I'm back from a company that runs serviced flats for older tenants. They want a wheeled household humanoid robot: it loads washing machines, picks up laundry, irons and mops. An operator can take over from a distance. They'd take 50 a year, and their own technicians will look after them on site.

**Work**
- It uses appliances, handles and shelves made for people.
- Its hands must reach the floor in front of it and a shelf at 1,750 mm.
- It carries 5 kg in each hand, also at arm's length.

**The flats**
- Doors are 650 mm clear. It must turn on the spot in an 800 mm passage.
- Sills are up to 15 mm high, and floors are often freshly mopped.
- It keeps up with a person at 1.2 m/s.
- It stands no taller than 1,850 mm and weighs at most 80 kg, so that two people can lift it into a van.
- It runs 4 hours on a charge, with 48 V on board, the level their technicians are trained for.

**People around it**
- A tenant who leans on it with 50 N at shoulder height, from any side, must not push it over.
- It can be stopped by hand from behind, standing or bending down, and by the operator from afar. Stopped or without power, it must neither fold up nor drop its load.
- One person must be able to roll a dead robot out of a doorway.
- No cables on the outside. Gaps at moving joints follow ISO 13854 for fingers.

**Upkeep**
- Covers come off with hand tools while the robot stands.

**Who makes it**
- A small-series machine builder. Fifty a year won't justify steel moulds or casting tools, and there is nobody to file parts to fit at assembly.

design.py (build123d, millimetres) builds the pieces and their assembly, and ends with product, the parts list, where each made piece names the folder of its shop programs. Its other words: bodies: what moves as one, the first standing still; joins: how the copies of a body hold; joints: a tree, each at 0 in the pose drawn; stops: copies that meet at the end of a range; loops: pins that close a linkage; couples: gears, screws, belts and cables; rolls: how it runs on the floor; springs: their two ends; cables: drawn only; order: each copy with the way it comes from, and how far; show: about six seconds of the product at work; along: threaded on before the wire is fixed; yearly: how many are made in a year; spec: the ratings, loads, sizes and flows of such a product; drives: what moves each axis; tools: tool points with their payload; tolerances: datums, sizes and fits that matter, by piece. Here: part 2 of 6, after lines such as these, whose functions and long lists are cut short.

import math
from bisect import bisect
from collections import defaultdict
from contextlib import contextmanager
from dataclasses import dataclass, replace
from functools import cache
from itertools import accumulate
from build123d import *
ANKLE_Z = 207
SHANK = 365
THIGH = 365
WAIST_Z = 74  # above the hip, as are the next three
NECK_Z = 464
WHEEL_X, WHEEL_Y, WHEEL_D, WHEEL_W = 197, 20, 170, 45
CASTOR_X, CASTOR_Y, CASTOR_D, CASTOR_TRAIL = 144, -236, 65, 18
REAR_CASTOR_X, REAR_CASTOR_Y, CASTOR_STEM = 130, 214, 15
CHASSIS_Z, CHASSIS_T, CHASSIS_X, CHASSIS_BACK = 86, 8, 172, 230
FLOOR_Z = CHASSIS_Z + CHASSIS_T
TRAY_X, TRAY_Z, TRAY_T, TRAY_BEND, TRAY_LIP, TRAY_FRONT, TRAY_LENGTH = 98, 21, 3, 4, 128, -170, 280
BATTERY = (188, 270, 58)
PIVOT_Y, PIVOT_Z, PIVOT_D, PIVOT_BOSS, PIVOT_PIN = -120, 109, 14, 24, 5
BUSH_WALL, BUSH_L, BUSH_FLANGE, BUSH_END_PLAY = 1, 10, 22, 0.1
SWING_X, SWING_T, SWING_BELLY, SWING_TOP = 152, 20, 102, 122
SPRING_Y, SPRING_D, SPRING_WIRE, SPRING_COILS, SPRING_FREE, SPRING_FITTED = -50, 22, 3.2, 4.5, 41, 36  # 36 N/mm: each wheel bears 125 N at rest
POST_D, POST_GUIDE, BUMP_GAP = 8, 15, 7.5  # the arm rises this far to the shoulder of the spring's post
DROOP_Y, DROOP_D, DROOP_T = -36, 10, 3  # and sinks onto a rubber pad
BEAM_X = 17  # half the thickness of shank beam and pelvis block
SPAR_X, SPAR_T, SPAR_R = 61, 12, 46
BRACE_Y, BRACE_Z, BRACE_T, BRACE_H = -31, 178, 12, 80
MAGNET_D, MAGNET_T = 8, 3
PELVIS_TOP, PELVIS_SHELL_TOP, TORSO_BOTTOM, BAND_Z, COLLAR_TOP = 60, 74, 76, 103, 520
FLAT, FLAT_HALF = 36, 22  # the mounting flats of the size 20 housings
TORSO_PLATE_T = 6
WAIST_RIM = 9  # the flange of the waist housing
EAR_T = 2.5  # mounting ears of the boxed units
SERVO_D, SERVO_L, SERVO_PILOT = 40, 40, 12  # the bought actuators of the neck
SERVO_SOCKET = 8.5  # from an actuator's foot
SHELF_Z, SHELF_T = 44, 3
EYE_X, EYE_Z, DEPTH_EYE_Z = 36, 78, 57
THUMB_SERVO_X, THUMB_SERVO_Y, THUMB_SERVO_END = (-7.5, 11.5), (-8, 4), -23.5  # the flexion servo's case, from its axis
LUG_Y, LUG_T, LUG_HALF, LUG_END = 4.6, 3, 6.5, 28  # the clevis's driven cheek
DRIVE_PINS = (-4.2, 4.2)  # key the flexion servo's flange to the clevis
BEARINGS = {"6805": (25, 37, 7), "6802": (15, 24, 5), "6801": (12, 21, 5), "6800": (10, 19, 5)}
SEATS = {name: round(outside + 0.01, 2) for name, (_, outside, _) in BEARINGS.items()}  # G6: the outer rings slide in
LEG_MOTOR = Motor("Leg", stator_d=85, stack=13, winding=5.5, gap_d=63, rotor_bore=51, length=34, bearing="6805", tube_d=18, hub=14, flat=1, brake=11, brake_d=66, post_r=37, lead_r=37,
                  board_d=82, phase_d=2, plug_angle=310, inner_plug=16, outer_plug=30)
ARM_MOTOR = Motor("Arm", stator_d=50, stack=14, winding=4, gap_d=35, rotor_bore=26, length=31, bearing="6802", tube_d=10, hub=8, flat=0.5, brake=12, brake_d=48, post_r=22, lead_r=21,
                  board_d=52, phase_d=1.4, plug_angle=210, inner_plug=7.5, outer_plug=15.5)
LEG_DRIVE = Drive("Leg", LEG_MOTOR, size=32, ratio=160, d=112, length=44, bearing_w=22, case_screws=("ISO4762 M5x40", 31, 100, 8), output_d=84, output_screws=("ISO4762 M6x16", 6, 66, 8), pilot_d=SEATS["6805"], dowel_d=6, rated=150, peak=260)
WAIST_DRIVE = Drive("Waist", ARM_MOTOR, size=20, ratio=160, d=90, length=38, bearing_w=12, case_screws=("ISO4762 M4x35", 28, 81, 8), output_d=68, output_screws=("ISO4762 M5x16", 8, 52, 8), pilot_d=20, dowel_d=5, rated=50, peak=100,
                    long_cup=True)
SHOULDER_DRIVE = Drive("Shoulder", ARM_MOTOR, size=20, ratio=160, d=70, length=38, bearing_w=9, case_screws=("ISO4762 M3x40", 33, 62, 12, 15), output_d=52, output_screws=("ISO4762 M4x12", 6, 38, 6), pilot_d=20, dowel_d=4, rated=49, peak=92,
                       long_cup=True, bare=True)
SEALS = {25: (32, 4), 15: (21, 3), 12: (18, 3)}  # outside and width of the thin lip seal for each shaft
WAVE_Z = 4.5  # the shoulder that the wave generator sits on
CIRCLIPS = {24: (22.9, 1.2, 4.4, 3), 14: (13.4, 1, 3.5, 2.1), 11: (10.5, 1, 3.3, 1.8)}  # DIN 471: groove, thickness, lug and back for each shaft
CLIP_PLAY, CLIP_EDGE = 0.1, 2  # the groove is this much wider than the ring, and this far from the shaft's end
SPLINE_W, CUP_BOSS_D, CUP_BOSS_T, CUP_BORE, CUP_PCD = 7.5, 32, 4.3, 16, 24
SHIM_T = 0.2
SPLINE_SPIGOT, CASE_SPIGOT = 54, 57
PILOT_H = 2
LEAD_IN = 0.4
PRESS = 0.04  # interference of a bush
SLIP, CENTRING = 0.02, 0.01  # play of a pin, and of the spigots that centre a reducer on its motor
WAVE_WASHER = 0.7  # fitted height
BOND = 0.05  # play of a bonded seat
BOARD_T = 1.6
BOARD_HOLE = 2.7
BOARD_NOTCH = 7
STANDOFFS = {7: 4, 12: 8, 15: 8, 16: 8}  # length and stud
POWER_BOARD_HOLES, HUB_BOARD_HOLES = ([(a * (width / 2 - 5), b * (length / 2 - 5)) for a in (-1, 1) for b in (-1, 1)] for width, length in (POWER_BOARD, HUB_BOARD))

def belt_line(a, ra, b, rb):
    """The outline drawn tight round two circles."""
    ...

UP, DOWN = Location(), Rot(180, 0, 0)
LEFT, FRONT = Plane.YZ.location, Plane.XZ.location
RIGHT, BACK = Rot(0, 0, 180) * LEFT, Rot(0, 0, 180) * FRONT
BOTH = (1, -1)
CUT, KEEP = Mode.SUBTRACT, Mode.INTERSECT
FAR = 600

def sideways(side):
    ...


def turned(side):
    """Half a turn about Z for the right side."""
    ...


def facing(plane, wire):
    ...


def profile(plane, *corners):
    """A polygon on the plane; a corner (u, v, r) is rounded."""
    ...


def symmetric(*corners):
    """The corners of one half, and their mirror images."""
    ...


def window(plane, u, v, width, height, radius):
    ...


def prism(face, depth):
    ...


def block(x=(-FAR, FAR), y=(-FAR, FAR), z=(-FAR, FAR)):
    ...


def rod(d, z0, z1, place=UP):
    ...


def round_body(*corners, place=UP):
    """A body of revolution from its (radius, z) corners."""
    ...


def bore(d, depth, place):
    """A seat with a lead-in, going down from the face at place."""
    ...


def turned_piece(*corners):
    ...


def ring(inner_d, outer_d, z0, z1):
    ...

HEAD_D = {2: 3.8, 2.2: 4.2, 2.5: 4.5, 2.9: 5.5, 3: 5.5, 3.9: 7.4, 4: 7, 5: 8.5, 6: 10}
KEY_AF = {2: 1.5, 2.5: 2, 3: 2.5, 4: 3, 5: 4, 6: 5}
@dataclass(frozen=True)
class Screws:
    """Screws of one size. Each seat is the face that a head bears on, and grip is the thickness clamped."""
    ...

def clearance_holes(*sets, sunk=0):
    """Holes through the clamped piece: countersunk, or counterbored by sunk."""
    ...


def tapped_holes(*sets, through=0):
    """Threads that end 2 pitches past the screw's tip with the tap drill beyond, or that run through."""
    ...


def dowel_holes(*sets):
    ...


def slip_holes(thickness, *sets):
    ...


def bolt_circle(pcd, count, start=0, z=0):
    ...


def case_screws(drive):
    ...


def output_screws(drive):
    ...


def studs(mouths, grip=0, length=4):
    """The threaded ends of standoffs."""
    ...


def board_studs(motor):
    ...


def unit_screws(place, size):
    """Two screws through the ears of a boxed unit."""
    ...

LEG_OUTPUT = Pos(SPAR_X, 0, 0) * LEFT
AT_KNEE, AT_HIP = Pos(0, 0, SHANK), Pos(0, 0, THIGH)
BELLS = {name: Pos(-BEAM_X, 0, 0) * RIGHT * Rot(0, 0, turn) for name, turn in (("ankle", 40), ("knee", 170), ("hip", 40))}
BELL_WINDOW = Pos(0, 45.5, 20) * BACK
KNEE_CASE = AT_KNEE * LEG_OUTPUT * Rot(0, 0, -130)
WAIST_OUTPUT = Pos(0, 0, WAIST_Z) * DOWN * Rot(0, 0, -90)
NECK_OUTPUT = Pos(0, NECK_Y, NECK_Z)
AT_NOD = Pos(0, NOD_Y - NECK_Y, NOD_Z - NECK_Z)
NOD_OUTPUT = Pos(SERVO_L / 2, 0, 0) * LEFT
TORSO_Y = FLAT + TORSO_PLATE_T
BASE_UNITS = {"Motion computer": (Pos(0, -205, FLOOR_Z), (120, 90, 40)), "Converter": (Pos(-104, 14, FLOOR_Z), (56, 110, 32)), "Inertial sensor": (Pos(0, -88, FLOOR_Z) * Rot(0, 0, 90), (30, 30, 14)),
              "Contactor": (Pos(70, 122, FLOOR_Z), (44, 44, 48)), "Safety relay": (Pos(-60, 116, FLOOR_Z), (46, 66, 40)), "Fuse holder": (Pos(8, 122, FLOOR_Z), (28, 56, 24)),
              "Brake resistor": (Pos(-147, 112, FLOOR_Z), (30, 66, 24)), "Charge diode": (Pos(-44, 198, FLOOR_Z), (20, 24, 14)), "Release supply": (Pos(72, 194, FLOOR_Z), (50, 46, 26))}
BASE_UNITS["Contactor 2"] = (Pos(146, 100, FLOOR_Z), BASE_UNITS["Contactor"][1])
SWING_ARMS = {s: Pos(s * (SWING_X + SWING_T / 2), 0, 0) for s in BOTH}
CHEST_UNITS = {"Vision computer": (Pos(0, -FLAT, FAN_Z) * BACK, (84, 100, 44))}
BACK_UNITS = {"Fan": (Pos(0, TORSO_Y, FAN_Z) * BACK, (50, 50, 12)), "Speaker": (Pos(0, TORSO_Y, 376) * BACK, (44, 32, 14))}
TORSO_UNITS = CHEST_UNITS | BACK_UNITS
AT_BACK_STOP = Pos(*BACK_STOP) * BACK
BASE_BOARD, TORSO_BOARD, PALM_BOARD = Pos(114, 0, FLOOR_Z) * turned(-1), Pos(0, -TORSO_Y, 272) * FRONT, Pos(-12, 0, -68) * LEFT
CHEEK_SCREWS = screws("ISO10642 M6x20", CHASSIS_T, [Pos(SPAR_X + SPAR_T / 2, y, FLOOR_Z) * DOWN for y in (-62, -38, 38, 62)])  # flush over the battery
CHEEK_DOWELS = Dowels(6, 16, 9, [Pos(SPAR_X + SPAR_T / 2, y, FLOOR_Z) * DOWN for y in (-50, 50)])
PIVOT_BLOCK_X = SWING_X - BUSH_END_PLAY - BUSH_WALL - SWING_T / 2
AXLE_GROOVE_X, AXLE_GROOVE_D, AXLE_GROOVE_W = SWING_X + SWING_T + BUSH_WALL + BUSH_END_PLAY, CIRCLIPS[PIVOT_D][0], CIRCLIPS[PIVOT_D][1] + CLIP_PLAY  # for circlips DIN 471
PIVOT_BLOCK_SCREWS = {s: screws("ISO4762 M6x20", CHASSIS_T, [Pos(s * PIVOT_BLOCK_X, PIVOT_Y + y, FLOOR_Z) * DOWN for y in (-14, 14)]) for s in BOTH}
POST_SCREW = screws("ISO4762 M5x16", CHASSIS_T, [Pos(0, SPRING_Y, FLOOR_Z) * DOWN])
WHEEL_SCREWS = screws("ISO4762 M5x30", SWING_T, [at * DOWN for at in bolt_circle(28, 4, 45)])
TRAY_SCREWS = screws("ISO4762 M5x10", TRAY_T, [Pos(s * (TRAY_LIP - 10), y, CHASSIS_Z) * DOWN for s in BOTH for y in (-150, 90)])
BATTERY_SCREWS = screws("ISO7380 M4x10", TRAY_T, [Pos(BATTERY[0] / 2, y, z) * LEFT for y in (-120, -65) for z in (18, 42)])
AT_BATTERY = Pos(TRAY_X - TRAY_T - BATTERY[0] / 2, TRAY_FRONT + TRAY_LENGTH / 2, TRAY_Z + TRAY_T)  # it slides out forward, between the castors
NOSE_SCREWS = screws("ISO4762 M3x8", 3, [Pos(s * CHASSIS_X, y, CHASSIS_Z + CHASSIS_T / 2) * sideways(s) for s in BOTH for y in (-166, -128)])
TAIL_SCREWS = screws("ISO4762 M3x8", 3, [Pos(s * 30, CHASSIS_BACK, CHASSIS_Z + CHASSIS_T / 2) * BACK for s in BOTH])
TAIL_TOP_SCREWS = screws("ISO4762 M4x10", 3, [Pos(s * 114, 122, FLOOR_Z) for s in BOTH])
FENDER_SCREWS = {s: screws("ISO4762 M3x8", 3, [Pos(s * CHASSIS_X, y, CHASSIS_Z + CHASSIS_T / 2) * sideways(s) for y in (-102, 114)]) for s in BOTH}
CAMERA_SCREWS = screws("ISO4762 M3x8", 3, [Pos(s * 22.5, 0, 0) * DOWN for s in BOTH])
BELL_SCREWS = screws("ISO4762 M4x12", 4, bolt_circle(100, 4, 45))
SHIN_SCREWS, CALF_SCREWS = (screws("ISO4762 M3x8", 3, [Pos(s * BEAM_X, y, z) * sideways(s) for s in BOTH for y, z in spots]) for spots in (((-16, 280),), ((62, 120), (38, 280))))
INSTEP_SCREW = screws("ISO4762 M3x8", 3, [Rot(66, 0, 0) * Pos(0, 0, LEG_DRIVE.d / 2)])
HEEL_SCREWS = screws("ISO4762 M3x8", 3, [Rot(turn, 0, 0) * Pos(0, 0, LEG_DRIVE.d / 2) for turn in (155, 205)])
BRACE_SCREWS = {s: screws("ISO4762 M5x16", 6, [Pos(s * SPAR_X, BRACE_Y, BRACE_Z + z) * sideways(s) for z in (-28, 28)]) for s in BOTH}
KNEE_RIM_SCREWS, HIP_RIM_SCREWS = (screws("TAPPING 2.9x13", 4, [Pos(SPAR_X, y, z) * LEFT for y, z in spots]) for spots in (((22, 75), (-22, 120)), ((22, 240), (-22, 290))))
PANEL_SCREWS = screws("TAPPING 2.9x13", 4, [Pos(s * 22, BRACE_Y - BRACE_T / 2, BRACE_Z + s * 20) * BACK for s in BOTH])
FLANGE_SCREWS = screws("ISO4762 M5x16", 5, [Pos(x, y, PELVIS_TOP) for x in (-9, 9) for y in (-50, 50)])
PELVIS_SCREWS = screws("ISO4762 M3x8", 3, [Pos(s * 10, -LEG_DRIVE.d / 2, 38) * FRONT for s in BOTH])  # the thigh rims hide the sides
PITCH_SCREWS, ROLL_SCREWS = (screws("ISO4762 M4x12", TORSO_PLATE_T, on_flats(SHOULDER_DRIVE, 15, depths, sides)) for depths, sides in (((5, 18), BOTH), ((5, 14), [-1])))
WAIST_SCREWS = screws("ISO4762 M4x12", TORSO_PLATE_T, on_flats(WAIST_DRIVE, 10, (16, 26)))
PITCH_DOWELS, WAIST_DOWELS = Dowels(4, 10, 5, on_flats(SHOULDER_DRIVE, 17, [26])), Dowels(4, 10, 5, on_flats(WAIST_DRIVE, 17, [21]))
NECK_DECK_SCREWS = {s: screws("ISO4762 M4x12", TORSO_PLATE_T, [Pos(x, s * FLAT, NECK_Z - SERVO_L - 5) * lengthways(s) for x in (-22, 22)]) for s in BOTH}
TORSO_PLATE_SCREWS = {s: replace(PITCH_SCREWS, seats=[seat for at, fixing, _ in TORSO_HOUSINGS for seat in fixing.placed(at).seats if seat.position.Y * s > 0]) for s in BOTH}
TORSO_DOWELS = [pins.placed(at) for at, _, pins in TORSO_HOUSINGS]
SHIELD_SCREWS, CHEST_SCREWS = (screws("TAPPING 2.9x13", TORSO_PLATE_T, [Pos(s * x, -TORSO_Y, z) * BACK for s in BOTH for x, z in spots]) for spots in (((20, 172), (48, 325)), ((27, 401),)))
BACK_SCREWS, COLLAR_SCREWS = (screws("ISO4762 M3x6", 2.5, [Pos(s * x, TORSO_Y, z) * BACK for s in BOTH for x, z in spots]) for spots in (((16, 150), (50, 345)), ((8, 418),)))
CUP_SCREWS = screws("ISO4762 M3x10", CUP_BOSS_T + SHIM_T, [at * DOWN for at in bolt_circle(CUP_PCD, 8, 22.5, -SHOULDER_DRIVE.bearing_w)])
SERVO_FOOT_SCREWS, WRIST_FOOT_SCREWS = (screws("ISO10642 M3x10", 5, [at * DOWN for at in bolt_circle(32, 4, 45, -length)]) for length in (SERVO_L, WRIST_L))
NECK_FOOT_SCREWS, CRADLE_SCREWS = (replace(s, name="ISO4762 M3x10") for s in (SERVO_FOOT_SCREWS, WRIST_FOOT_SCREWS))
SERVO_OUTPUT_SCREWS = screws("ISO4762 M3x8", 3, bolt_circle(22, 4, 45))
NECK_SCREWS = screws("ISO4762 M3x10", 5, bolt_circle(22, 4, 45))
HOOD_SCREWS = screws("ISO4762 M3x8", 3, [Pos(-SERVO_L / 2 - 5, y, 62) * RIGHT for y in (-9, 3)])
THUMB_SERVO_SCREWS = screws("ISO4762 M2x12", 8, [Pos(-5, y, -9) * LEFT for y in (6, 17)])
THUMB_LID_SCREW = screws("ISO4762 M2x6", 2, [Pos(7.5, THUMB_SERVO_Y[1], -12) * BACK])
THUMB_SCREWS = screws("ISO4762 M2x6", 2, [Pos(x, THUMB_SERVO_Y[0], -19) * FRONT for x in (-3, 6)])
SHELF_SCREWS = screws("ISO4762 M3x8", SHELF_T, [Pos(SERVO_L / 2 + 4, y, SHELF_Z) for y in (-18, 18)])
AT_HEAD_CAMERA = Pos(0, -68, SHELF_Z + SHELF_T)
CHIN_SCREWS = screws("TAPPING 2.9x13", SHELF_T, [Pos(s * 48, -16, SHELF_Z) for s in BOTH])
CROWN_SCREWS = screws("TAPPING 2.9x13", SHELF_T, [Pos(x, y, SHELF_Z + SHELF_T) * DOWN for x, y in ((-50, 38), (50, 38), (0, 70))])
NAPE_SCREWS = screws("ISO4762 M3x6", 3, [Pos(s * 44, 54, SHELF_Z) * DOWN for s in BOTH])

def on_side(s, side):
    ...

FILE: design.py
# ---------------------------------------------------------------- standard parts
def make_screw(name):
    s = Screws(name, 0, [])
    r, head = s.d / 2, HEAD_D[s.d] / 2
    tip = [(0, -s.length), (0.1 * s.d, -s.length), (r, 0.8 * s.d - s.length)] if s.kind == "TAPPING" else [(0, -s.length), (0.76 * r, -s.length), (r, 0.12 * s.d - s.length)]
    crown = {"ISO4762": [(r, 0), (head, 0), (head, s.d)], "ISO10642": [(r, -0.62 * s.d), (1.12 * s.d, 0)],
             "ISO7380": [(r, 0), (0.95 * s.d, 0), (0.86 * s.d, 0.22 * s.d), (0.42 * s.d, 0.55 * s.d)], "TAPPING": [(r, 0), (head, 0), (head, 0.48 * s.d), (0.65 * head, 0.83 * s.d)]}[s.kind]
    with BuildPart() as screw:
        revolve(profile(Plane.XZ, *tip, *crown, (0, crown[-1][1])), Axis.Z)
        with BuildSketch(Plane.XY.offset(crown[-1][1])):
            if s.kind == "TAPPING":
                Rectangle(s.d, 0.2 * s.d)
                Rectangle(0.2 * s.d, s.d)
            else:
                RegularPolygon((KEY_AF[s.d] if s.kind == "ISO4762" else 0.62 * s.d) / 2, 6, major_radius=False)
        extrude(amount=-(0.55 if s.kind == "ISO4762" else 0.4) * s.d, mode=CUT)
    return screw.part


def make_pin(d, length):
    return turned_piece((0, 0), (d / 2 - 0.2, 0), (d / 2, 0.3), (d / 2, length - 0.3), (d / 2 - 0.2, length), (0, length))


def make_cover_magnet():
    return make_pin(MAGNET_D, MAGNET_T)


def make_standoff(length):
    with BuildPart() as standoff:
        with BuildSketch():
            RegularPolygon(2.25, 6, major_radius=False)
        extrude(amount=length)
        add(rod(2.5, -STANDOFFS[length], 0))
        add(rod(2.5, length - 5.5, length), mode=CUT)
    return standoff.part


def make_bearing_ring(name, outer):
    d, outside, width = BEARINGS[name]
    race, seat, edge = (d + 0.32 * (outside - d)) / 2 + 0.05 * outer, (outside if outer else d) / 2, -0.3 if outer else 0.3
    balls = [(race, width / 2 + 1), (race + 1, width / 2), (race, width / 2 - 1)]
    return turned_piece((race, 0), (seat + edge, 0), (seat, 0.3), (seat, width - 0.3), (seat + edge, width), (race, width), *balls)


# ---------------------------------------------------------------- the parts of a joint drive
def motor_seat(drive, place=UP, flange=0):
    """Cuts what makes a link the housing of a drive: stator bore, bearing seat, lead hole and threads."""
    m, face = drive.motor, place * Pos(0, 0, -drive.length)
    r, seat = (m.stator_d + BOND) / 2, SEATS[m.bearing] / 2
    add(round_body((0, 0), (r + LEAD_IN, 0), (r, -LEAD_IN), (r, -m.stack_back), (m.stator_d / 2 - 0.8, -m.stack_back), (m.stator_d / 2 - 0.8, -m.room), (seat + LEAD_IN, -m.room),
                   (seat, -m.room - LEAD_IN), (seat, 1 - m.length), (seat - 1.5, 1 - m.length), (seat - 1.5, -m.length), (0, -m.length), place=face), mode=CUT)
    add(rod(5.5, -m.length, -m.room, face * Pos(0, -m.lead_r, 0)), mode=CUT)
    tapped_holes(case_screws(drive).placed(place), through=flange)
    tapped_holes(board_studs(m).placed(face), through=m.length - m.room if m.post_r < r else 0)


def output_seat(drive, place, thickness, pilot_depth=None):
    """Cuts what mates a link with a drive's output: pilot bore, dowel hole and sunk screw holes."""
    add(bore(drive.pilot_d, pilot_depth or thickness, place * DOWN), mode=CUT)
    add(rod(drive.dowel_d + 0.05, 0, 4, place * Pos(0, drive.output_screws[2] / 2, 0)), mode=CUT)
    clearance_holes(output_screws(drive).placed(place), sunk=thickness - drive.output_screws[1])


def servo_seat(place, thickness, fixing=SERVO_OUTPUT_SCREWS):
    add(bore(SERVO_PILOT, PILOT_H + 0.5, place * DOWN), mode=CUT)
    clearance_holes(fixing.placed(place), sunk=thickness - fixing.grip)


def make_reducer_output(drive):
    """The inner ring of the crossed roller bearing, with pilot, dowel, and a shoulder for the cable tube."""
    r, tube, pilot, mid = drive.output_d / 2, (drive.motor.tube_d + BOND) / 2, drive.pilot_d / 2 - 0.01, -1 - drive.bearing_w / 2
    with BuildPart() as output:
        revolve(profile(Plane.XZ, (tube, -drive.bearing_w), (r, -drive.bearing_w), (r, mid - 1.5), (r + 1.5, mid), (r, mid + 1.5), (r, 0), (pilot, 0), (pilot, PILOT_H - LEAD_IN),
                        (pilot - LEAD_IN, PILOT_H), (tube + 2.5, PILOT_H), (tube - 1, -2.5), (tube - 1, -3), (tube, -3)), Axis.Z)
        add(rod(drive.dowel_d, 0, 3, Pos(0, drive.output_screws[2] / 2, 0)))
        tapped_holes(output_screws(drive))
        if drive.bare:
            add(ring(2 * tube, CUP_BORE - CENTRING, -drive.bearing_w - 3, -drive.bearing_w))
            tapped_holes(CUP_SCREWS)
    return output.part


def make_reducer_bearing(drive):
    """The outer ring of the crossed roller bearing."""
    r, mid, back = drive.output_d / 2 + 0.05, -1 - drive.bearing_w / 2, drive.bearing_back
    with BuildPart() as outer:
        revolve(profile(Plane.XZ, (r, -2), (drive.d / 2, -2), (drive.d / 2, back), (r, back), (r, mid - 1.5), (r + 1.5, mid), (r, mid + 1.5)), Axis.Z)
        clearance_holes(case_screws(drive), sunk=drive.length)
        if drive.bare:
            add(rod(CASE_SPIGOT, back, back + PILOT_H + 0.5), mode=CUT)
    return outer.part


def make_circular_spline(drive):
    r, recess, back, spigot = drive.pitch_r + 0.1, drive.motor.stator_d / 2 + 1, -drive.length, (SPLINE_SPIGOT - CENTRING) / 2
    front = back + SPLINE_W if drive.bare else drive.bearing_back
    mouth = [(r, front + PILOT_H), (spigot, front + PILOT_H), (spigot, front)] if drive.bare else [(r, front)]
    with BuildPart() as spline:
        revolve(profile(Plane.XZ, *mouth, (drive.d / 2, front), (drive.d / 2, back), (recess, back), (recess, back + 1.5), (r, back + 1.5)), Axis.Z)
        clearance_holes(case_screws(drive))
    return spline.part


def make_gear_case():
    """Holds the shoulder's bearing in line with the circular spline, and the grease round the cup."""
    r, hole, spigot = SHOULDER_DRIVE.d / 2, SPLINE_SPIGOT / 2, (CASE_SPIGOT - CENTRING) / 2
    front, back = SHOULDER_DRIVE.bearing_back, SPLINE_W - SHOULDER_DRIVE.length
    with BuildPart() as case:
        revolve(profile(Plane.XZ, (hole + LEAD_IN, back), (r, back), (r, front), (spigot, front), (spigot, front + PILOT_H - LEAD_IN), (spigot - LEAD_IN, front + PILOT_H),
                        (hole, front + PILOT_H), (hole, back + LEAD_IN)), Axis.Z)
        clearance_holes(case_screws(SHOULDER_DRIVE))
    return case.part


def make_flexspline(drive):
    r, hole, top = drive.pitch_r, drive.motor.tube_d / 2 + 1, -drive.bearing_w
    return turned_piece((hole, top), (r, top), (r, drive.cup_end), (r - 0.6, drive.cup_end), (r - 0.6, top - 1.2), (hole, top - 1.2))


def make_shoulder_flexspline():
    r, boss, top, end = SHOULDER_DRIVE.pitch_r, CUP_BOSS_D / 2, -SHOULDER_DRIVE.bearing_w - SHIM_T, SHOULDER_DRIVE.cup_end
    with BuildPart() as cup:
        revolve(profile(Plane.XZ, (CUP_BORE / 2, top), (boss, top), (boss, top - 0.8), (r, top - 0.8, 2.4), (r, end), (r - 0.6, end), (r - 0.6, top - 1.4, 1.8), (boss, top - 1.4),
                        (boss, top - CUP_BOSS_T), (CUP_BORE / 2, top - CUP_BOSS_T)), Axis.Z)
        clearance_holes(CUP_SCREWS)
    return cup.part


def make_friction_shim():
    """With it the cup's eight screws hold 170 N m."""
    with BuildPart() as shim:
        add(ring(CUP_BORE + 0.2, CUP_BOSS_D, -SHOULDER_DRIVE.bearing_w - SHIM_T, -SHOULDER_DRIVE.bearing_w))
        clearance_holes(CUP_SCREWS)
    return shim.part


def keyed_hub(m, z0, z1, *corners):
    """A hub whose bore has the flat of the rotor shaft."""
    with BuildPart() as hub:
        revolve(profile(Plane.XZ, (m.end_d / 2, z0), *corners, (m.end_d / 2, z1)), Axis.Z)
        add(rod(m.end_d + 1, z0, z1) & block((m.flat_x + BOND / 2, FAR)))
    return hub.part


def make_wave_generator(drive):
    """Its hub lies between the shaft's shoulder and the circlip."""
    m, r, z = drive.motor, drive.pitch_r - 0.7, WAVE_Z - drive.length
    boss, clip = m.end_d / 2 + 3, m.groove_z - drive.length
    rim = [(r - 4, z), (r - 4, drive.cup_end), (r, drive.cup_end)] if drive.bare else [(r, z)]
    top = rim[-1][1] + m.hub
    return keyed_hub(m, z, clip, *rim, (r, top), (r - 5, top), (r - 5, z + 3), (boss, z + 3), (boss, clip))


def make_circlip(m):
    groove, thickness, lug, back = CIRCLIPS[m.end_d]
    r, eye = groove / 2, (groove + lug) / 2
    with BuildPart() as clip:
        with BuildSketch():
            with Locations((0, 0.2 * back)):
                Circle(r + 0.8 * back)
            with Locations([(s * lug, -math.sqrt(eye ** 2 - lug ** 2)) for s in BOTH]):
                Circle(lug / 2 + 0.1)
                Circle(lug / 4, mode=CUT)
            Circle(r, mode=CUT)
            Rectangle(lug, r + 2 * lug, align=(Align.CENTER, Align.MAX), mode=CUT)
        extrude(amount=thickness)
    return clip.part


def make_stator(m):
    r, coil, gap = m.stator_d / 2, m.stator_d / 2 - 1.8, m.gap_d / 2
    front, back = -m.stack_front, -m.stack_back
    return turned_piece((gap, front), (gap + 1.3, front), (gap + 1.3, front + m.winding), (coil, front + m.winding), (coil, front), (r, front),
                        (r, back), (coil, back), (coil, back - m.winding), (gap + 1.3, back - m.winding), (gap + 1.3, back), (gap, back))


def make_rotor(m):
    return ring(m.rotor_bore, m.gap_d - 1.2, -m.stack_back - 0.5, 0.5 - m.stack_front)


def rotor_shaft_outline(m):
    """From the wave generator's end to the encoder's."""
    width = BEARINGS[m.bearing][2]
    end, journal, shoulder, seat = (m.end_d - BOND) / 2, m.journal_d / 2 + 0.005, m.journal_d / 2 + 1.25, (m.rotor_bore - BOND) / 2  # the journals are k5
    top, collar, rear, bottom = WAVE_Z + m.hub, -m.stack_back - 0.5, 1 + WAVE_WASHER + width - m.length, -m.encoder - 2
    nose = (m.end_d - SLIP) / 2
    return [(nose - 0.3, top), (nose, top - 0.6), (nose, WAVE_Z), (journal - 0.2, WAVE_Z), (journal, WAVE_Z - 0.4), (journal, -width), (shoulder, -width), (shoulder, -width - 1), (seat - 0.3, -width - 1),
            (seat, -width - 1.3), (seat, collar), (seat + 1, collar), (seat + 1, collar - 2), (shoulder, collar - 2), (shoulder, rear), (journal, rear),
            (journal, -m.length - 0.1), (journal - 0.2, -m.length - 0.5), (end, -m.length - 0.5), (end, bottom + 0.6), (end - 0.3, bottom)]


def turned_rotor_shaft(m):
    outline, hole = rotor_shaft_outline(m), m.tube_d / 2 + 0.5
    return turned_piece((hole, outline[0][1]), *outline, (hole, outline[-1][1]))


def shaft_flats(m):
    """The shoulder where each flat starts, and the way that it runs: one drives the wave generator, one the brake disc."""
    return [(WAVE_Z, 1), (-m.length - 0.5, -1)]


def make_rotor_shaft(m):
    with BuildPart() as shaft:
        add(turned_rotor_shaft(m))
        add([block((m.flat_x, FAR), z=sorted((z, way * FAR))) for z, way in shaft_flats(m)], mode=CUT)
        add(ring(m.groove_d, m.journal_d, m.groove_z, m.groove_z + m.groove_w), mode=CUT)
    return shaft.part


def make_end_shield(m):
    """Carries the front bearing and the lip seal, and centres the reducer on the housing."""
    seal, seat, r, width = SEALS[m.journal_d][0] / 2, SEATS[m.bearing] / 2, m.stator_d / 2, BEARINGS[m.bearing][2]
    spigot, rim = r + (BOND - CENTRING) / 2, r + 1 - CENTRING / 2
    return turned_piece((seal, 0), (seal, 3.2), (seal + 0.3, 3.5), (r - 5, 3.5), (r - 5, 1.5), (rim, 1.5), (rim, 0), (spigot, 0), (spigot, -1.6), (spigot - 0.4, -2),
                        (seat + 2, -2), (seat + 2, -width), (seat + LEAD_IN, -width), (seat, LEAD_IN - width), (seat, 0))


def make_wave_washer(m):
    """The room that its waves take, as fitted behind the floating rear bearing."""
    outside = BEARINGS[m.bearing][1]
    return ring(outside - 5, outside - 0.3, 0, WAVE_WASHER)


def make_lip_seal(m):
    r, (outside, width), z = m.journal_d / 2, SEALS[m.journal_d], 0.1
    case = outside / 2
    return turned_piece((r, z + 1.5), (r + 1, z), (case, z), (case, z + width), (case - 0.8, z + width), (case - 0.8, z + 1), (r + 1.2, z + 1), (r + 0.8, z + 2.5), (r, z + 2.5))


def make_brake(m):
    """Three standoffs hold it by its ears. Where the magnet reaches out between them, it is scalloped for their socket and for the motor's leads."""
    hole, r, face, mounting = m.end_d / 2 + 2.5, m.brake_d / 2, -m.length, board_studs(m)
    with BuildPart() as brake:
        add(ring(2 * hole, m.brake_d, face - m.brake, face))
        add(rod(m.disc_d + 1, face - 3.1, face - 1.4), mode=CUT)
        add([rod(7, -m.brake, -mounting.grip, at) for at in bolt_circle(2 * m.post_r, 3, 90, face)], mode=CUT)
        if r > m.lead_r:
            extrude(window(Plane.XY.offset(face), 0, -m.lead_r - 3, 5.5, 10, 2), -m.brake, mode=CUT)
        with BuildSketch(Plane.XY.offset(face)):
            with PolarLocations((m.post_r + r) / 2 + 1, 3, 90):
                RectangleRounded(m.post_r - r + 5, 8, 1.2)
        extrude(amount=-mounting.grip)
        clearance_holes(mounting)
    return brake.part


def make_brake_disc(m):
    """Slides on the shaft's flat, with 0.3 of float each way, so that both linings bear."""
    boss, r, face, end = m.end_d / 2 + 2, m.disc_d / 2, -m.length, 0.3 - m.encoder
    return keyed_hub(m, end, face - 0.8, (boss, end), (boss, face - 3), (r, face - 3), (r, face - 1.5), (boss, face - 1.5), (boss, face - 0.8))


def make_motor_encoder_ring(m):
    """It has the motor's pole pairs, so its field dies away: 75 mT or more at its own chip, and 0.2 at the output's."""
    hole, r, z = m.end_d / 2, m.motor_ring_r, -m.encoder
    return turned_piece((hole, z), (r, z), (r, z - 4.5), (r - 2.5, z - 4.5), (r - 2.5, z - 2), (hole, z - 2))


def make_output_encoder_ring(m):
    """It gives its chip 45 mT or more. Its lip stops on the end of the cable tube."""
    hole, r, z = (m.tube_d + BOND) / 2, m.output_ring_r, -m.encoder - 5
    return turned_piece((hole - 0.8, z), (r, z), (r, z + 2.5), (hole, z + 2.5), (hole, z + 0.4), (hole - 0.8, z + 0.4))


def make_cable_tube(drive):
    m = drive.motor
    return ring(m.tube_d - 2, m.tube_d, -drive.length - m.encoder - 4.6, -3)


def make_drive_board(m):
    with BuildPart() as board:
        with BuildSketch():
            Circle(m.board_d / 2)
            Circle(m.board_bore / 2, mode=CUT)
            with PolarLocations(m.post_r, 3, 270):
                Circle(BOARD_HOLE / 2, mode=CUT)
            if m is not LEG_MOTOR:
                with PolarLocations(m.outer_plug + 10, 1, m.plug_angle):
                    RectangleRounded(20, BOARD_NOTCH, 1, mode=CUT)  # the bus comes up through here
        extrude(amount=BOARD_T)
    return board.part


def make_board(size, holes):
    with BuildPart() as board:
        with BuildSketch():
            Rectangle(*size)
            with Locations(*holes):
                Circle(BOARD_HOLE / 2, mode=CUT)
        extrude(amount=BOARD_T)
    return board.part


# ---------------------------------------------------------------- bought units
def make_servo_case(length, foot_screws):
    socket = SERVO_SOCKET - length
    with BuildPart() as case:
        revolve(profile(Plane.XZ, (3.5, -length), (SERVO_D / 2, -length), (SERVO_D / 2, -1.5), (SERVO_D / 2 - 0.5, -1), (15.05, -1), (15.05, -9.1), (3.5, -9.1)), Axis.Z)
        add([block((-5, 5), y, (socket - 2.5, socket + 2.5)) for y in ((-21, -17), (17, 21))], mode=CUT)  # keyed sockets, in and out
        tapped_holes(foot_screws)
    return case.part


def make_servo_output():
    pilot = SERVO_PILOT / 2 - 0.01
    with BuildPart() as output:
        revolve(profile(Plane.XZ, (3.5, -9), (15, -9), (15, 0), (pilot, 0), (pilot, PILOT_H), (3.5, PILOT_H)), Axis.Z)
        tapped_holes(SERVO_OUTPUT_SCREWS)
    return output.part


def make_boxed_unit(name):
    size = (BASE_UNITS | TORSO_UNITS)[name][1]
    width, length, height = size
    with BuildPart() as unit:
        extrude(window(Plane.XY, 0, 0, width, length, 3), height)
        extrude(window(Plane.XY, 0, 0, 14, length + 18, 3), EAR_T)
        clearance_holes(unit_screws(UP, size))
        extrude([profile(Plane(Pos(0, 0, height / 2) * sideways(s)).offset(width / 2 - 2), *symmetric((0.3 * length, -3), (0.3 * length, 3), (1, 3), (1, 4))) for s in BOTH], 2, mode=CUT)
        with BuildSketch(Plane.XY.offset(height)):
            if length >= 90:
                with GridLocations(8, 1, int(width / 8) - 1, 1):
                    Rectangle(5, length)  # between the cooling fins
            else:
                Circle(min(width, length) / 2 - 3)
                Circle(min(width, length) / 5, mode=CUT)
                if name == "Fan":
                    with PolarLocations(width / 3, 7):
                        Rectangle(width / 3, 4, rotation=20, mode=CUT)
        extrude(amount=-height if name == "Fan" else -height / 5, mode=CUT)
    return unit.part


def make_battery():
    with BuildPart() as battery:
        extrude(window(Plane.XZ, 0, BATTERY[2] / 2, BATTERY[0], BATTERY[2], 6), BATTERY[1] / 2, both=True)
        add(block((-18, 18), (BATTERY[1] / 2 - 3, FAR), (30, 44)), mode=CUT)  # keyed power socket
        tapped_holes(BATTERY_SCREWS)
    return battery.part


def make_hub_motor_stator():
    with BuildPart() as stator:
        revolve(profile(Plane.XZ, (0, 0), (20, 0), (20, 14), (55, 14), (55, 38), (0, 38)), Axis.Z)
        tapped_holes(WHEEL_SCREWS)
    return stator.part


def make_hub_motor_wheel():
    near = WHEEL_X - WHEEL_W / 2 - SWING_X - SWING_T
    far = near + WHEEL_W
    return turned_piece((20.05, near), (WHEEL_D / 2, near, 14), (WHEEL_D / 2, far, 14), (62, far), (58, far - 4), (0, far - 4), (0, 38.1), (56, 38.1), (56, 13.9), (20.05, 13.9))


def make_castor_stem():
    return turned_piece((0, -18), (6, -18), (6, -4), (10, -4), (10, 0), (5, 0), (5, CASTOR_STEM), (0, CASTOR_STEM))


def make_castor_body():
    axle = (CASTOR_TRAIL, CASTOR_D / 2 - CHASSIS_Z)
    with BuildPart() as body:
        extrude(profile(Plane.YZ.offset(-11), (-11, -4.1), (11, -4.1), (13, -20, 8), (axle[0] + 24, axle[1] + 14, 18), (axle[0] + 24, axle[1] - 21, 18), (-11, axle[1] - 21, 18)), 22)
        fillet(body.edges().filter_by(Axis.X, reverse=True), 3)
        add([rod(12.1, -18.1, 0), rod(8.1, -12, 12, Pos(0, *axle) * LEFT)], mode=CUT)
    return body.part


def make_castor_wheels():
    half = [(4, 11.2), (CASTOR_D / 2, 11.2, 5), (CASTOR_D / 2, 27, 7), (22, 27), (20, 25), (0, 25)]
    return turned_piece(*half, *((r, -z, *rest) for r, z, *rest in reversed(half)))


def make_droop_pad():
    return turned_piece((0, 0), (DROOP_D / 2, 0), (0.42 * DROOP_D, -DROOP_T), (0, -DROOP_T))


def make_thermostat():
    with BuildPart() as switch:
        revolve(profile(Plane.XZ, (0, 0), (8.5, 0), (8.5, 4.5), (7.5, 4.5), (7.5, 11), (0, 11)), Axis.Z)
        extrude([window(Plane.XY.offset(11), s * 4, 0, 0.8, 6.3, 0) for s in BOTH], 9)
    return switch.part


def make_release_key():
    with BuildPart() as switch:
        revolve(profile(Plane.XZ, (0, -45), (10.5, -45), (10.5, -14), (11, -14), (11, 0), (15, 0), (15, 9, 2), (9.5, 9), (9.5, 10), (0, 10)), Axis.Z)
        extrude(window(Plane.XY.offset(10), 0, 0, 2.5, 9, 0.5), -8, mode=CUT)  # the key is out
    return switch.part


def make_stop_button():
    return turned_piece((0, -47), (10.5, -47), (10.5, -14), (11, -14), (11, 0), (15, 0), (15, 11), (9, 11), (9, 20), (20, 20), (20, 36, 9), (0, 39))


def make_power_button():
    return turned_piece((0, -30), (7, -30), (7, -12), (8, -12), (8, 0), (9.5, 0), (8.5, 2), (6, 2), (6, 1.5), (0, 1.5))


def make_charge_socket():
    return turned_piece((0, -18), (6, -18), (6, -12), (8, -12), (8, 0), (9.5, 0), (9.5, 2), (7.5, 2), (7.5, 7), (6, 7), (6, -2), (0, -2))


def make_socket_cap():
    return turned_piece((7.4, 2), (9.5, 2), (9.5, 9, 1.5), (0, 9), (0, 7), (7.4, 7))


def make_nut(d, flats, height):
    with BuildPart() as nut:
        with BuildSketch():
            RegularPolygon(flats / 2, 6, major_radius=False)
            Circle(d / 2, mode=CUT)
        extrude(amount=height)
    return nut.part


def make_deck_sensor():
    return turned_piece((0, -22), (10, -22), (10, -12), (11, -12), (11, 0), (21, 0), (20, 3), (14, 4), (13, 2.5), (11, 2.5), (7, 7, 9), (0, 7.5))


def make_bumper_camera():
    with BuildPart() as camera:
        extrude(window(Plane.XY, 0, 0, 88, 25, 6), 25)
        add([rod(9, 24, 25, Pos(x, 0, 0)) for x in (-26, 0, 26)], mode=CUT)
        tapped_holes(CAMERA_SCREWS)
    return camera.part


def make_head_camera():
    eye, depth_eye = (z - SHELF_Z - SHELF_T for z in (EYE_Z, DEPTH_EYE_Z))
    with BuildPart() as camera:
        extrude(profile(Plane.XZ.offset(-12), *symmetric((30, 0), (46, 20, 5), (46, 42, 5))), 22)
        extrude(window(Plane.XZ, 0, depth_eye, 28, 12, 5), 27)
        add([rod(12, 0, 21, Pos(s * EYE_X, 0, eye) * FRONT) for s in BOTH])
        tapped_holes(CAMERA_SCREWS)
    return camera.part


def make_camera_lens():
    return turned_piece((0, 0), (6, 0), (6, 2), (3, 2), (2.5, 1), (0, 1.5))


def make_finger_actuator():
    """The rear pin lies at the origin, along Y, and the rod leaves toward -Z."""
    with BuildPart() as case:
        add(rod(11, -52, -7))
        extrude(profile(Plane.XZ.offset(-4.5), *symmetric((3, -7), (3, 3, 3))), 9)
        add([block(y=(-2.6, 2.6), z=(-7, 4)), rod(2.05, -6, 6, FRONT), rod(4.1, -52, -24)], mode=CUT)
    return case.part


def make_finger_actuator_rod():
    with BuildPart() as ram:
        add([rod(4, 2, 36), rod(5.2, -2.5, 2.5, FRONT)])
        add(rod(2.05, -3, 3, FRONT), mode=CUT)
    return ram.part


def thumb_servo_room(play, top):
    (near, far), end = THUMB_SERVO_X, THUMB_SERVO_END - play
    near, far = near - play, far + play
    return prism(profile(Plane.XZ.offset(-top), (near, end, 1.5), (far, end, 1.5), (far, -near, -near), (near, -near, -near)), top - THUMB_SERVO_Y[0])


def make_thumb_servo():
    """Lies in the thumb, with its worm wheel about the pivot pin."""
    with BuildPart() as case:
        add(thumb_servo_room(0, THUMB_SERVO_Y[1]))
        add([rod(6.1, *THUMB_SERVO_Y, BACK), rod(12.1, 0.9, THUMB_SERVO_Y[1], BACK)], mode=CUT)
        tapped_holes(THUMB_LID_SCREW, THUMB_SCREWS)
    return case.part


def make_thumb_servo_output():
    with BuildPart() as output:
        add([rod(6, THUMB_SERVO_Y[0], 1, BACK), rod(12, 1, LUG_Y, BACK)])
        add([pin_hole(3.2, 0, 0), *(rod(2 + SLIP, 2, LUG_Y, Pos(0, 0, z) * BACK) for z in DRIVE_PINS)], mode=CUT)
    return output.part


def make_thumb_swing_servo():
    with BuildPart() as case:
        extrude(window(Plane.XY.offset(-17), 0, 15, 10, 40, 1), 17)
        add(rod(4.1, -4.1, 0), mode=CUT)
        clearance_holes(THUMB_SERVO_SCREWS, on_side(THUMB_SERVO_SCREWS, -1), sunk=2)
    return case.part


def make_thumb_swing_servo_output():
    with BuildPart() as output:
        add(rod(4, -4, 0.2))
        with BuildSketch(Plane.XY.offset(0.2)):
            Rectangle(6, 6, rotation=45)
        extrude(amount=3.6)
    return output.part


def make_pivot_bush():
    r, seat = PIVOT_D / 2, PIVOT_D / 2 + BUSH_WALL + PRESS / 2
    return turned_piece((r, BUSH_WALL - BUSH_L), (seat - 0.2, BUSH_WALL - BUSH_L), (seat, BUSH_WALL - BUSH_L + 0.6), (seat, 0), (BUSH_FLANGE / 2, 0), (BUSH_FLANGE / 2, BUSH_WALL), (r, BUSH_WALL))


def make_cable_bush(d, wall):
    length = wall - 0.1
    return turned_piece((d / 2 - 0.7, -length), ((d - BOND) / 2, -length), ((d - BOND) / 2, 0), (d / 2 + 1.2, 0), (d / 2 + 1.2, 1.2), (d / 2 - 0.7, 1.2, 1))


def make_microphone():
    return turned_piece((0, 0), (3, 0), (3, 3), (0, 3))


def make_range_sensor():
    return turned_piece((0, 0), (3.5, 0), (3.5, 8), (0, 8))

# ---------------------------------------------------------------- base frame
CASTORS = {f"{end} {name} castor": Pos(s * x, y, CHASSIS_Z) for end, x, y in (("front", CASTOR_X, CASTOR_Y), ("rear", REAR_CASTOR_X, REAR_CASTOR_Y)) for s, name in ((1, "left"), (-1, "right"))}


def make_chassis():
    plane, notch, front, back = Plane.XY.offset(CHASSIS_Z), SWING_X - 11, WHEEL_Y - 32, WHEEL_Y + 32
    with BuildPart() as chassis:
        extrude(profile(plane, *symmetric((112, -285, 20), (160, -240, 20), (CHASSIS_X, -170, 20), (CHASSIS_X, front, 5), (notch, front, 8), (notch, back, 8), (CHASSIS_X, back, 5),
                                          (CHASSIS_X, 160, 20), (141, CHASSIS_BACK, 16))), CHASSIS_T)
        extrude([window(plane, 0, 0, 90, 140, 15), window(plane, 0, 185, 50, 30, 10), window(plane, 0, -272, 30, 10, 4)], CHASSIS_T, mode=CUT)
        add([rod(10, 0, CHASSIS_T, at) for at in CASTORS.values()], mode=CUT)  # M10 for the castors' stems
        clearance_holes(CHEEK_SCREWS, CHEEK_SCREWS.placed(turned(-1)), *PIVOT_BLOCK_SCREWS.values(), *(POST_SCREW.placed(at) for at in SWING_ARMS.values()))
        slip_holes(CHASSIS_T, CHEEK_DOWELS, CHEEK_DOWELS.placed(turned(-1)))
        tapped_holes(TRAY_SCREWS, TAIL_TOP_SCREWS, *(unit_screws(*unit) for unit in BASE_UNITS.values()), studs([BASE_BOARD * Pos(*at) for at in POWER_BOARD_HOLES]), through=CHASSIS_T)
        tapped_holes(*FENDER_SCREWS.values(), NOSE_SCREWS, TAIL_SCREWS)
    return chassis.part


def make_battery_tray():
    inner, outer = TRAY_BEND, TRAY_BEND + TRAY_T
    half = [(TRAY_X, TRAY_Z, outer), (TRAY_X, CHASSIS_Z - TRAY_T, inner), (TRAY_LIP, CHASSIS_Z - TRAY_T), (TRAY_LIP, CHASSIS_Z), (TRAY_X - TRAY_T, CHASSIS_Z, outer), (TRAY_X - TRAY_T, TRAY_Z + TRAY_T, inner)]
    with BuildPart() as tray:
        extrude(profile(Plane.XZ.offset(-TRAY_FRONT - TRAY_LENGTH), *symmetric(*half)), TRAY_LENGTH)
        clearance_holes(TRAY_SCREWS, BATTERY_SCREWS.placed(AT_BATTERY))
    return tray.part


def make_pivot_block():
    face = PIVOT_BLOCK_X + SWING_T / 2
    with BuildPart() as lug:
        extrude(profile(Plane.YZ.offset(face - SWING_T), *((PIVOT_Y + y, *rest) for y, *rest in symmetric((22, FLOOR_Z), (22, PIVOT_Z + 13, 10)))), SWING_T)
        add([bore(PIVOT_D, SWING_T, Pos(face - SWING_T, PIVOT_Y, PIVOT_Z) * RIGHT), rod(PIVOT_PIN, 0, FAR, Pos(PIVOT_BLOCK_X, PIVOT_Y, 0))], mode=CUT)
        tapped_holes(PIVOT_BLOCK_SCREWS[1])
    return lug.part


def make_swing_arm():
    """Trails from the axle, bears the spring on its back and carries a hub motor at its end. It lies midway about X = 0."""
    axle, r = Pos(SWING_T / 2, WHEEL_Y, WHEEL_D / 2) * LEFT, PIVOT_BOSS / 2
    with BuildPart() as arm:
        extrude(profile(Plane.YZ.offset(-SWING_T / 2), (PIVOT_Y - r, SWING_TOP, 8), (PIVOT_Y - r, PIVOT_Z - r, 8), (PIVOT_Y + r, PIVOT_Z - r, 10), (PIVOT_Y + 2 * r, SWING_BELLY, 10),
                        (WHEEL_Y - 22, SWING_BELLY, 8.5), (WHEEL_Y - 22, 63, 18), (WHEEL_Y + 22, 63, 18), (WHEEL_Y + 22, SWING_TOP, 30)), SWING_T)
        add([bore(PIVOT_D + 2 * BUSH_WALL, SWING_T, Pos(s * SWING_T / 2, PIVOT_Y, PIVOT_Z) * sideways(s)) for s in BOTH], mode=CUT)
        add(rod(POST_D + 3.5, 0, SWING_TOP, Pos(0, SPRING_Y, 0)), mode=CUT)
        add(rod(11, -SWING_T, 0, axle), mode=CUT)  # cable way
        clearance_holes(WHEEL_SCREWS.placed(axle))
    return arm.part


def swing_axle_outline():
    r, end = (PIVOT_D - 2 * SLIP) / 2, AXLE_GROOVE_X + AXLE_GROOVE_W + CLIP_EDGE  # f8
    return [(r - LEAD_IN, -end), (r, 1 - end), (r, end - 1), (r - LEAD_IN, end)]


def make_swing_axle():
    outline = swing_axle_outline()
    with BuildPart() as axle:
        revolve(profile(Plane.XZ, (0, outline[0][1]), *outline, (0, outline[-1][1])), Axis.Z)
        with BuildSketch(Plane.XZ):
            with Locations([(PIVOT_D / 2, s * (AXLE_GROOVE_X + AXLE_GROOVE_W / 2)) for s in BOTH]):
                Rectangle(PIVOT_D - AXLE_GROOVE_D, AXLE_GROOVE_W)
        revolve(axis=Axis.Z, mode=CUT)
        add([rod(PIVOT_PIN, -PIVOT_D, PIVOT_D, Pos(0, 0, s * PIVOT_BLOCK_X) * FRONT) for s in BOTH], mode=CUT)
    return axle.part


def make_spring_post():
    """Stands on the chassis and passes through the swing arm. Its head holds the spring down, and its shoulder is the bump stop."""
    shoulder, head, guide, rim = SWING_TOP + BUMP_GAP - FLOOR_Z, SWING_TOP + SPRING_FITTED - FLOOR_Z, POST_GUIDE / 2, SPRING_D / 2
    with BuildPart() as post:
        revolve(profile(Plane.XZ, (0, 0), (POST_D / 2, 0), (POST_D / 2, shoulder), (guide, shoulder), (guide, head), (rim, head), (rim, head + 3), (0, head + 3)), Axis.Z)
        tapped_holes(POST_SCREW.placed(Pos(0, -SPRING_Y, -FLOOR_Z)))
    return post.part


def make_wheel_spring():
    return ring(SPRING_D - 2 * SPRING_WIRE, SPRING_D, 0, SPRING_FITTED)


# ---------------------------------------------------------------- leg frame
def leg_eye(place):
    """The eye of a cheek or spar takes a drive's output on one side of the leg, and the support bearing on the other."""
    output_seat(LEG_DRIVE, place * LEG_OUTPUT, SPAR_T, BEARINGS["6805"][2])
    add(rod(32, 0, SPAR_T, place * LEG_OUTPUT), mode=CUT)


def make_ankle_cheek():
    foot = FLOOR_Z - ANKLE_Z
    with BuildPart() as cheek:
        extrude(profile(Plane.YZ.offset(SPAR_X), *symmetric((70, foot), (70, foot + 24, 20), (32, 43, 42))), SPAR_T)
        extrude(profile(Plane.YZ.offset(SPAR_X), *symmetric((34, foot + 20, 9), (22, -54, 9))), SPAR_T, mode=CUT)
        leg_eye(UP)
        tapped_holes(CHEEK_SCREWS.placed(Pos(0, 0, -ANKLE_Z)))
        dowel_holes(CHEEK_DOWELS.placed(Pos(0, 0, -ANKLE_Z)))
    return cheek.part


def make_shank_beam():
    """The housing of both the ankle's and the knee's motor. It curves back so that it can lean out over the deck."""
    plane = Plane.YZ.offset(-BEAM_X)
    with BuildPart() as beam:
        with BuildSketch(plane) as outline:
            with Locations((0, 0), (0, SHANK)):
                Circle(LEG_DRIVE.d / 2)
            add(profile(Plane.XY, (-8, 48), (36, 90, 36), (-40, SHANK - 25), (44, SHANK - 25), (82, 105, 150), (46, 10)))
            fillet([v for v in outline.vertices() if 10 < v.Y < 58 or SHANK - 58 < v.Y < SHANK - 20], 20)
        extrude(amount=2 * BEAM_X)
        extrude([profile(plane, (30, 142, 9), (65, 142, 9), (56, 200, 9), (13, 200, 9)), profile(plane, (10, 208, 9), (55, 208, 9), (46, 268, 9), (-8, 268, 9))], 2 * BEAM_X, mode=CUT)
        motor_seat(LEG_DRIVE, LEG_OUTPUT)
        motor_seat(LEG_DRIVE, KNEE_CASE)
        tapped_holes(BELL_SCREWS.placed(BELLS["ankle"]), BELL_SCREWS.placed(AT_KNEE * BELLS["knee"]), SHIN_SCREWS, CALF_SCREWS, INSTEP_SCREW, HEEL_SCREWS)
    return beam.part


def make_drive_bell():
    """Covers a leg drive's brake and board, and carries the journal of the support bearing."""
    shoulder = SPAR_X - BEAM_X
    with BuildPart() as bell:
        revolve(profile(Plane.XZ, (43, 0), (55, 0), (55, 4), (45.5, 4), (45.5, 30), (44.5, 31), (14, 31, 2), (14, shoulder), (12.505, shoulder), (12.505, shoulder + 6.4), (12.1, shoulder + 7),
                        (8, shoulder + 7), (8, 27), (43, 27)), Axis.Z)
        add(rod(13, -5, 1, BELL_WINDOW), mode=CUT)  # cable way
        clearance_holes(BELL_SCREWS)
    return bell.part


def make_thigh_spar():
    with BuildPart() as spar:
        extrude(facing(Plane.YZ.offset(SPAR_X), belt_line((0, 0), SPAR_R, (0, THIGH), SPAR_R)), SPAR_T)
        extrude(profile(Plane.YZ.offset(SPAR_X + 4), *symmetric((38, 52, 9), (38, 136, 7), (22, 136, 7), (22, 220, 7), (38, 220, 7), (38, THIGH - 52, 9))), SPAR_T, mode=CUT)
        leg_eye(UP)
        leg_eye(AT_HIP)
        clearance_holes(BRACE_SCREWS[1], BRACE_SCREWS[-1].placed(turned(-1)), sunk=SPAR_T)
        clearance_holes(KNEE_RIM_SCREWS, HIP_RIM_SCREWS)
    return spar.part


def make_thigh_brace():
    back = Plane.XZ.offset(-BRACE_Y - BRACE_T / 2)
    with BuildPart() as brace:
        extrude(window(back, 0, BRACE_Z, 2 * SPAR_X, BRACE_H, 2), BRACE_T)
        extrude(window(back, 0, BRACE_Z, 80, BRACE_H - 16, 9), BRACE_T - PANEL_SCREWS.grip, mode=CUT)
        tapped_holes(*BRACE_SCREWS.values())
        clearance_holes(PANEL_SCREWS)
    return brace.part


def make_pelvis_block():
    r = LEG_DRIVE.d / 2
    with BuildPart() as pelvis:
        extrude(profile(Plane.YZ.offset(-BEAM_X), *symmetric((r, -r, r), (r, PELVIS_TOP, 3))), 2 * BEAM_X)
        motor_seat(LEG_DRIVE, LEG_OUTPUT)
        tapped_holes(BELL_SCREWS.placed(BELLS["hip"]), FLANGE_SCREWS, PELVIS_SCREWS, PELVIS_SCREWS.placed(turned(-1)))
    return pelvis.part


def make_waist_flange():
    plane = Plane.XY.offset(PELVIS_TOP)
    with BuildPart() as flange:
        extrude(profile(plane, *symmetric((17, -57, 5), (35, -18, 20), (35, 18, 20), (17, 57, 5))), 10)
        add(rod(WAIST_DRIVE.output_d - 2, PELVIS_TOP, WAIST_Z))
        add(block((-FAR, 0), (-4.5, 4.5), (PELVIS_TOP, PELVIS_TOP + 7.5)), mode=CUT)  # cable way
        output_seat(WAIST_DRIVE, WAIST_OUTPUT, WAIST_Z - PELVIS_TOP)
        clearance_holes(FLANGE_SCREWS, sunk=5)
    return flange.part


# ---------------------------------------------------------------- torso and head frames
def flat_housing(drive, sides, fixing, *dowels, flange=0):
    """Its flats lie between the torso plates, or in the shoulder socket. A flange takes a wider reducer."""
    with BuildPart() as housing:
        with BuildSketch(Plane.XY.offset(-drive.length)) as outline:
            Circle(SHOULDER_DRIVE.d / 2)
            for s in sides:
                with Locations((s * FLAT / 2, 0)):
                    Rectangle(FLAT, 2 * FLAT_HALF)
            fillet([v for v in outline.vertices() if abs(abs(v.Y) - FLAT_HALF) < 0.01 and abs(v.X) < FLAT - 1], 9)
        extrude(amount=-drive.motor.length)
        if flange:
            add(rod(drive.d, -drive.length - flange, -drive.length))
        motor_seat(drive, flange=flange)
        tapped_holes(fixing)
        if dowels:
            dowel_holes(*dowels)
    return housing.part


def make_waist_housing():
    return flat_housing(WAIST_DRIVE, BOTH, WAIST_SCREWS, WAIST_DOWELS, flange=WAIST_RIM)


def make_torso_housing():
    return flat_housing(SHOULDER_DRIVE, BOTH, PITCH_SCREWS, PITCH_DOWELS)


def make_roll_housing():
    back = -SHOULDER_DRIVE.length - ARM_MOTOR.length
    with BuildPart() as housing:
        add(flat_housing(SHOULDER_DRIVE, [-1], ROLL_SCREWS))
        add([ring(SHOULDER_DRIVE.d, FAR, back, back + 8), block((-FAR, -29), z=(back, back + 8))], mode=CUT)  # the flat ends short of the barrel, and lets the cable by
    return housing.part


def torso_plate_outline(side):
    return profile(Plane.XZ.offset(-TORSO_Y if side > 0 else FLAT), *symmetric((25, WAIST_Z + WAIST_DRIVE.length + WAIST_RIM + 0.5, 3), (34, 200, 100), (54, 296, 60), (88, 356, 10), (88, 404, 4), (42, 408, 8), (30, NECK_Z - SERVO_L, 4)))


def make_chest_plate():
    with BuildPart() as plate:
        extrude(torso_plate_outline(-1), TORSO_PLATE_T)
        extrude([window(Plane.XZ.offset(FLAT), 0, 355, 64, 66, 12), window(Plane.XZ.offset(FLAT), 0, 179, 22, 22, 8)], TORSO_PLATE_T, mode=CUT)
        clearance_holes(TORSO_PLATE_SCREWS[-1], NECK_DECK_SCREWS[-1], SHIELD_SCREWS, CHEST_SCREWS)
        slip_holes(TORSO_PLATE_T, *TORSO_DOWELS)
        tapped_holes(studs([TORSO_BOARD * Pos(*at) for at in HUB_BOARD_HOLES]), *(unit_screws(*unit) for unit in CHEST_UNITS.values()), through=TORSO_PLATE_T)
    return plate.part


def make_back_plate():
    with BuildPart() as plate:
        extrude(torso_plate_outline(1), TORSO_PLATE_T)
        add([rod(44, -TORSO_PLATE_T, 0, TORSO_UNITS["Fan"][0]), rod(12, 0, TORSO_Y, Pos(-28, 0, 338) * BACK), rod(26, -40, 0, AT_BACK_STOP)], mode=CUT)
        add([rod(9, 0, 2 * TORSO_Y, seat) for seat in SHIELD_SCREWS.seats + CHEST_SCREWS.seats], mode=CUT)  # the driver reaches the front covers' screws through these
        clearance_holes(TORSO_PLATE_SCREWS[1], NECK_DECK_SCREWS[1])
        slip_holes(TORSO_PLATE_T, *TORSO_DOWELS)
        tapped_holes(BACK_SCREWS, COLLAR_SCREWS, *(unit_screws(*unit) for unit in BACK_UNITS.values()), through=TORSO_PLATE_T)
    return plate.part


def make_neck_deck():
    with BuildPart() as deck:
        extrude(window(Plane.XY.offset(NECK_Z - SERVO_L - 10), 0, 0, 56, 2 * FLAT, 2), 10)
        add(rod(11, -SERVO_L - 10, -SERVO_L, NECK_OUTPUT), mode=CUT)
        clearance_holes(NECK_FOOT_SCREWS.placed(NECK_OUTPUT), sunk=5)
        tapped_holes(*NECK_DECK_SCREWS.values())
    return deck.part


def make_neck_bracket():
    x, (_, y, z) = -SERVO_L / 2, AT_NOD.position
    with BuildPart() as bracket:
        extrude(profile(Plane.XZ.offset(-40), (x - 5, 0), (14, 0), (14, 5), (x, 5), (x, z + 16), (x - 5, z + 16)), 80)
        extrude(profile(Plane.YZ.offset(-40), (-14, 0), (14, 0), (14, 20, 20), (y + 16, z + 16, 5), (y - 16, z + 16, 5), (y - 16, z - 16, 5), (-14, 44, 20)), 80, mode=KEEP)
        servo_seat(UP, 5, NECK_SCREWS)
        add([rod(9, 0, 5), rod(9, x - 5, x, AT_NOD * LEFT)], mode=CUT)  # cable ways
        clearance_holes(SERVO_FOOT_SCREWS.placed(AT_NOD * NOD_OUTPUT))
        tapped_holes(HOOD_SCREWS, through=5)
    return bracket.part


def make_head_cheek():
    with BuildPart() as cheek:
        extrude(profile(Plane.YZ.offset(SERVO_L / 2), *symmetric((14, -15, 10), (25, SHELF_Z, 2))), 8)
        servo_seat(NOD_OUTPUT, 8)
        add(rod(9, 0, 8, NOD_OUTPUT), mode=CUT)  # cable way
        tapped_holes(SHELF_SCREWS)
    return cheek.part


def make_camera_shelf():
    plane = Plane.XY.offset(SHELF_Z)
    with BuildPart() as shelf:
        extrude(profile(plane, *symmetric((32, -78, 8), (58, -22, 20), (58, 52, 15), (14, 78, 15))), SHELF_T)
        extrude(window(plane, -10, 5, 50, 90, 14), SHELF_T, mode=CUT)
        clearance_holes(SHELF_SCREWS, CHIN_SCREWS, CROWN_SCREWS, CAMERA_SCREWS.placed(AT_HEAD_CAMERA))
        tapped_holes(NAPE_SCREWS, through=SHELF_T)
    return shelf.part


# ---------------------------------------------------------------- arm frames
HUB_D, HUB_T = 50, 11
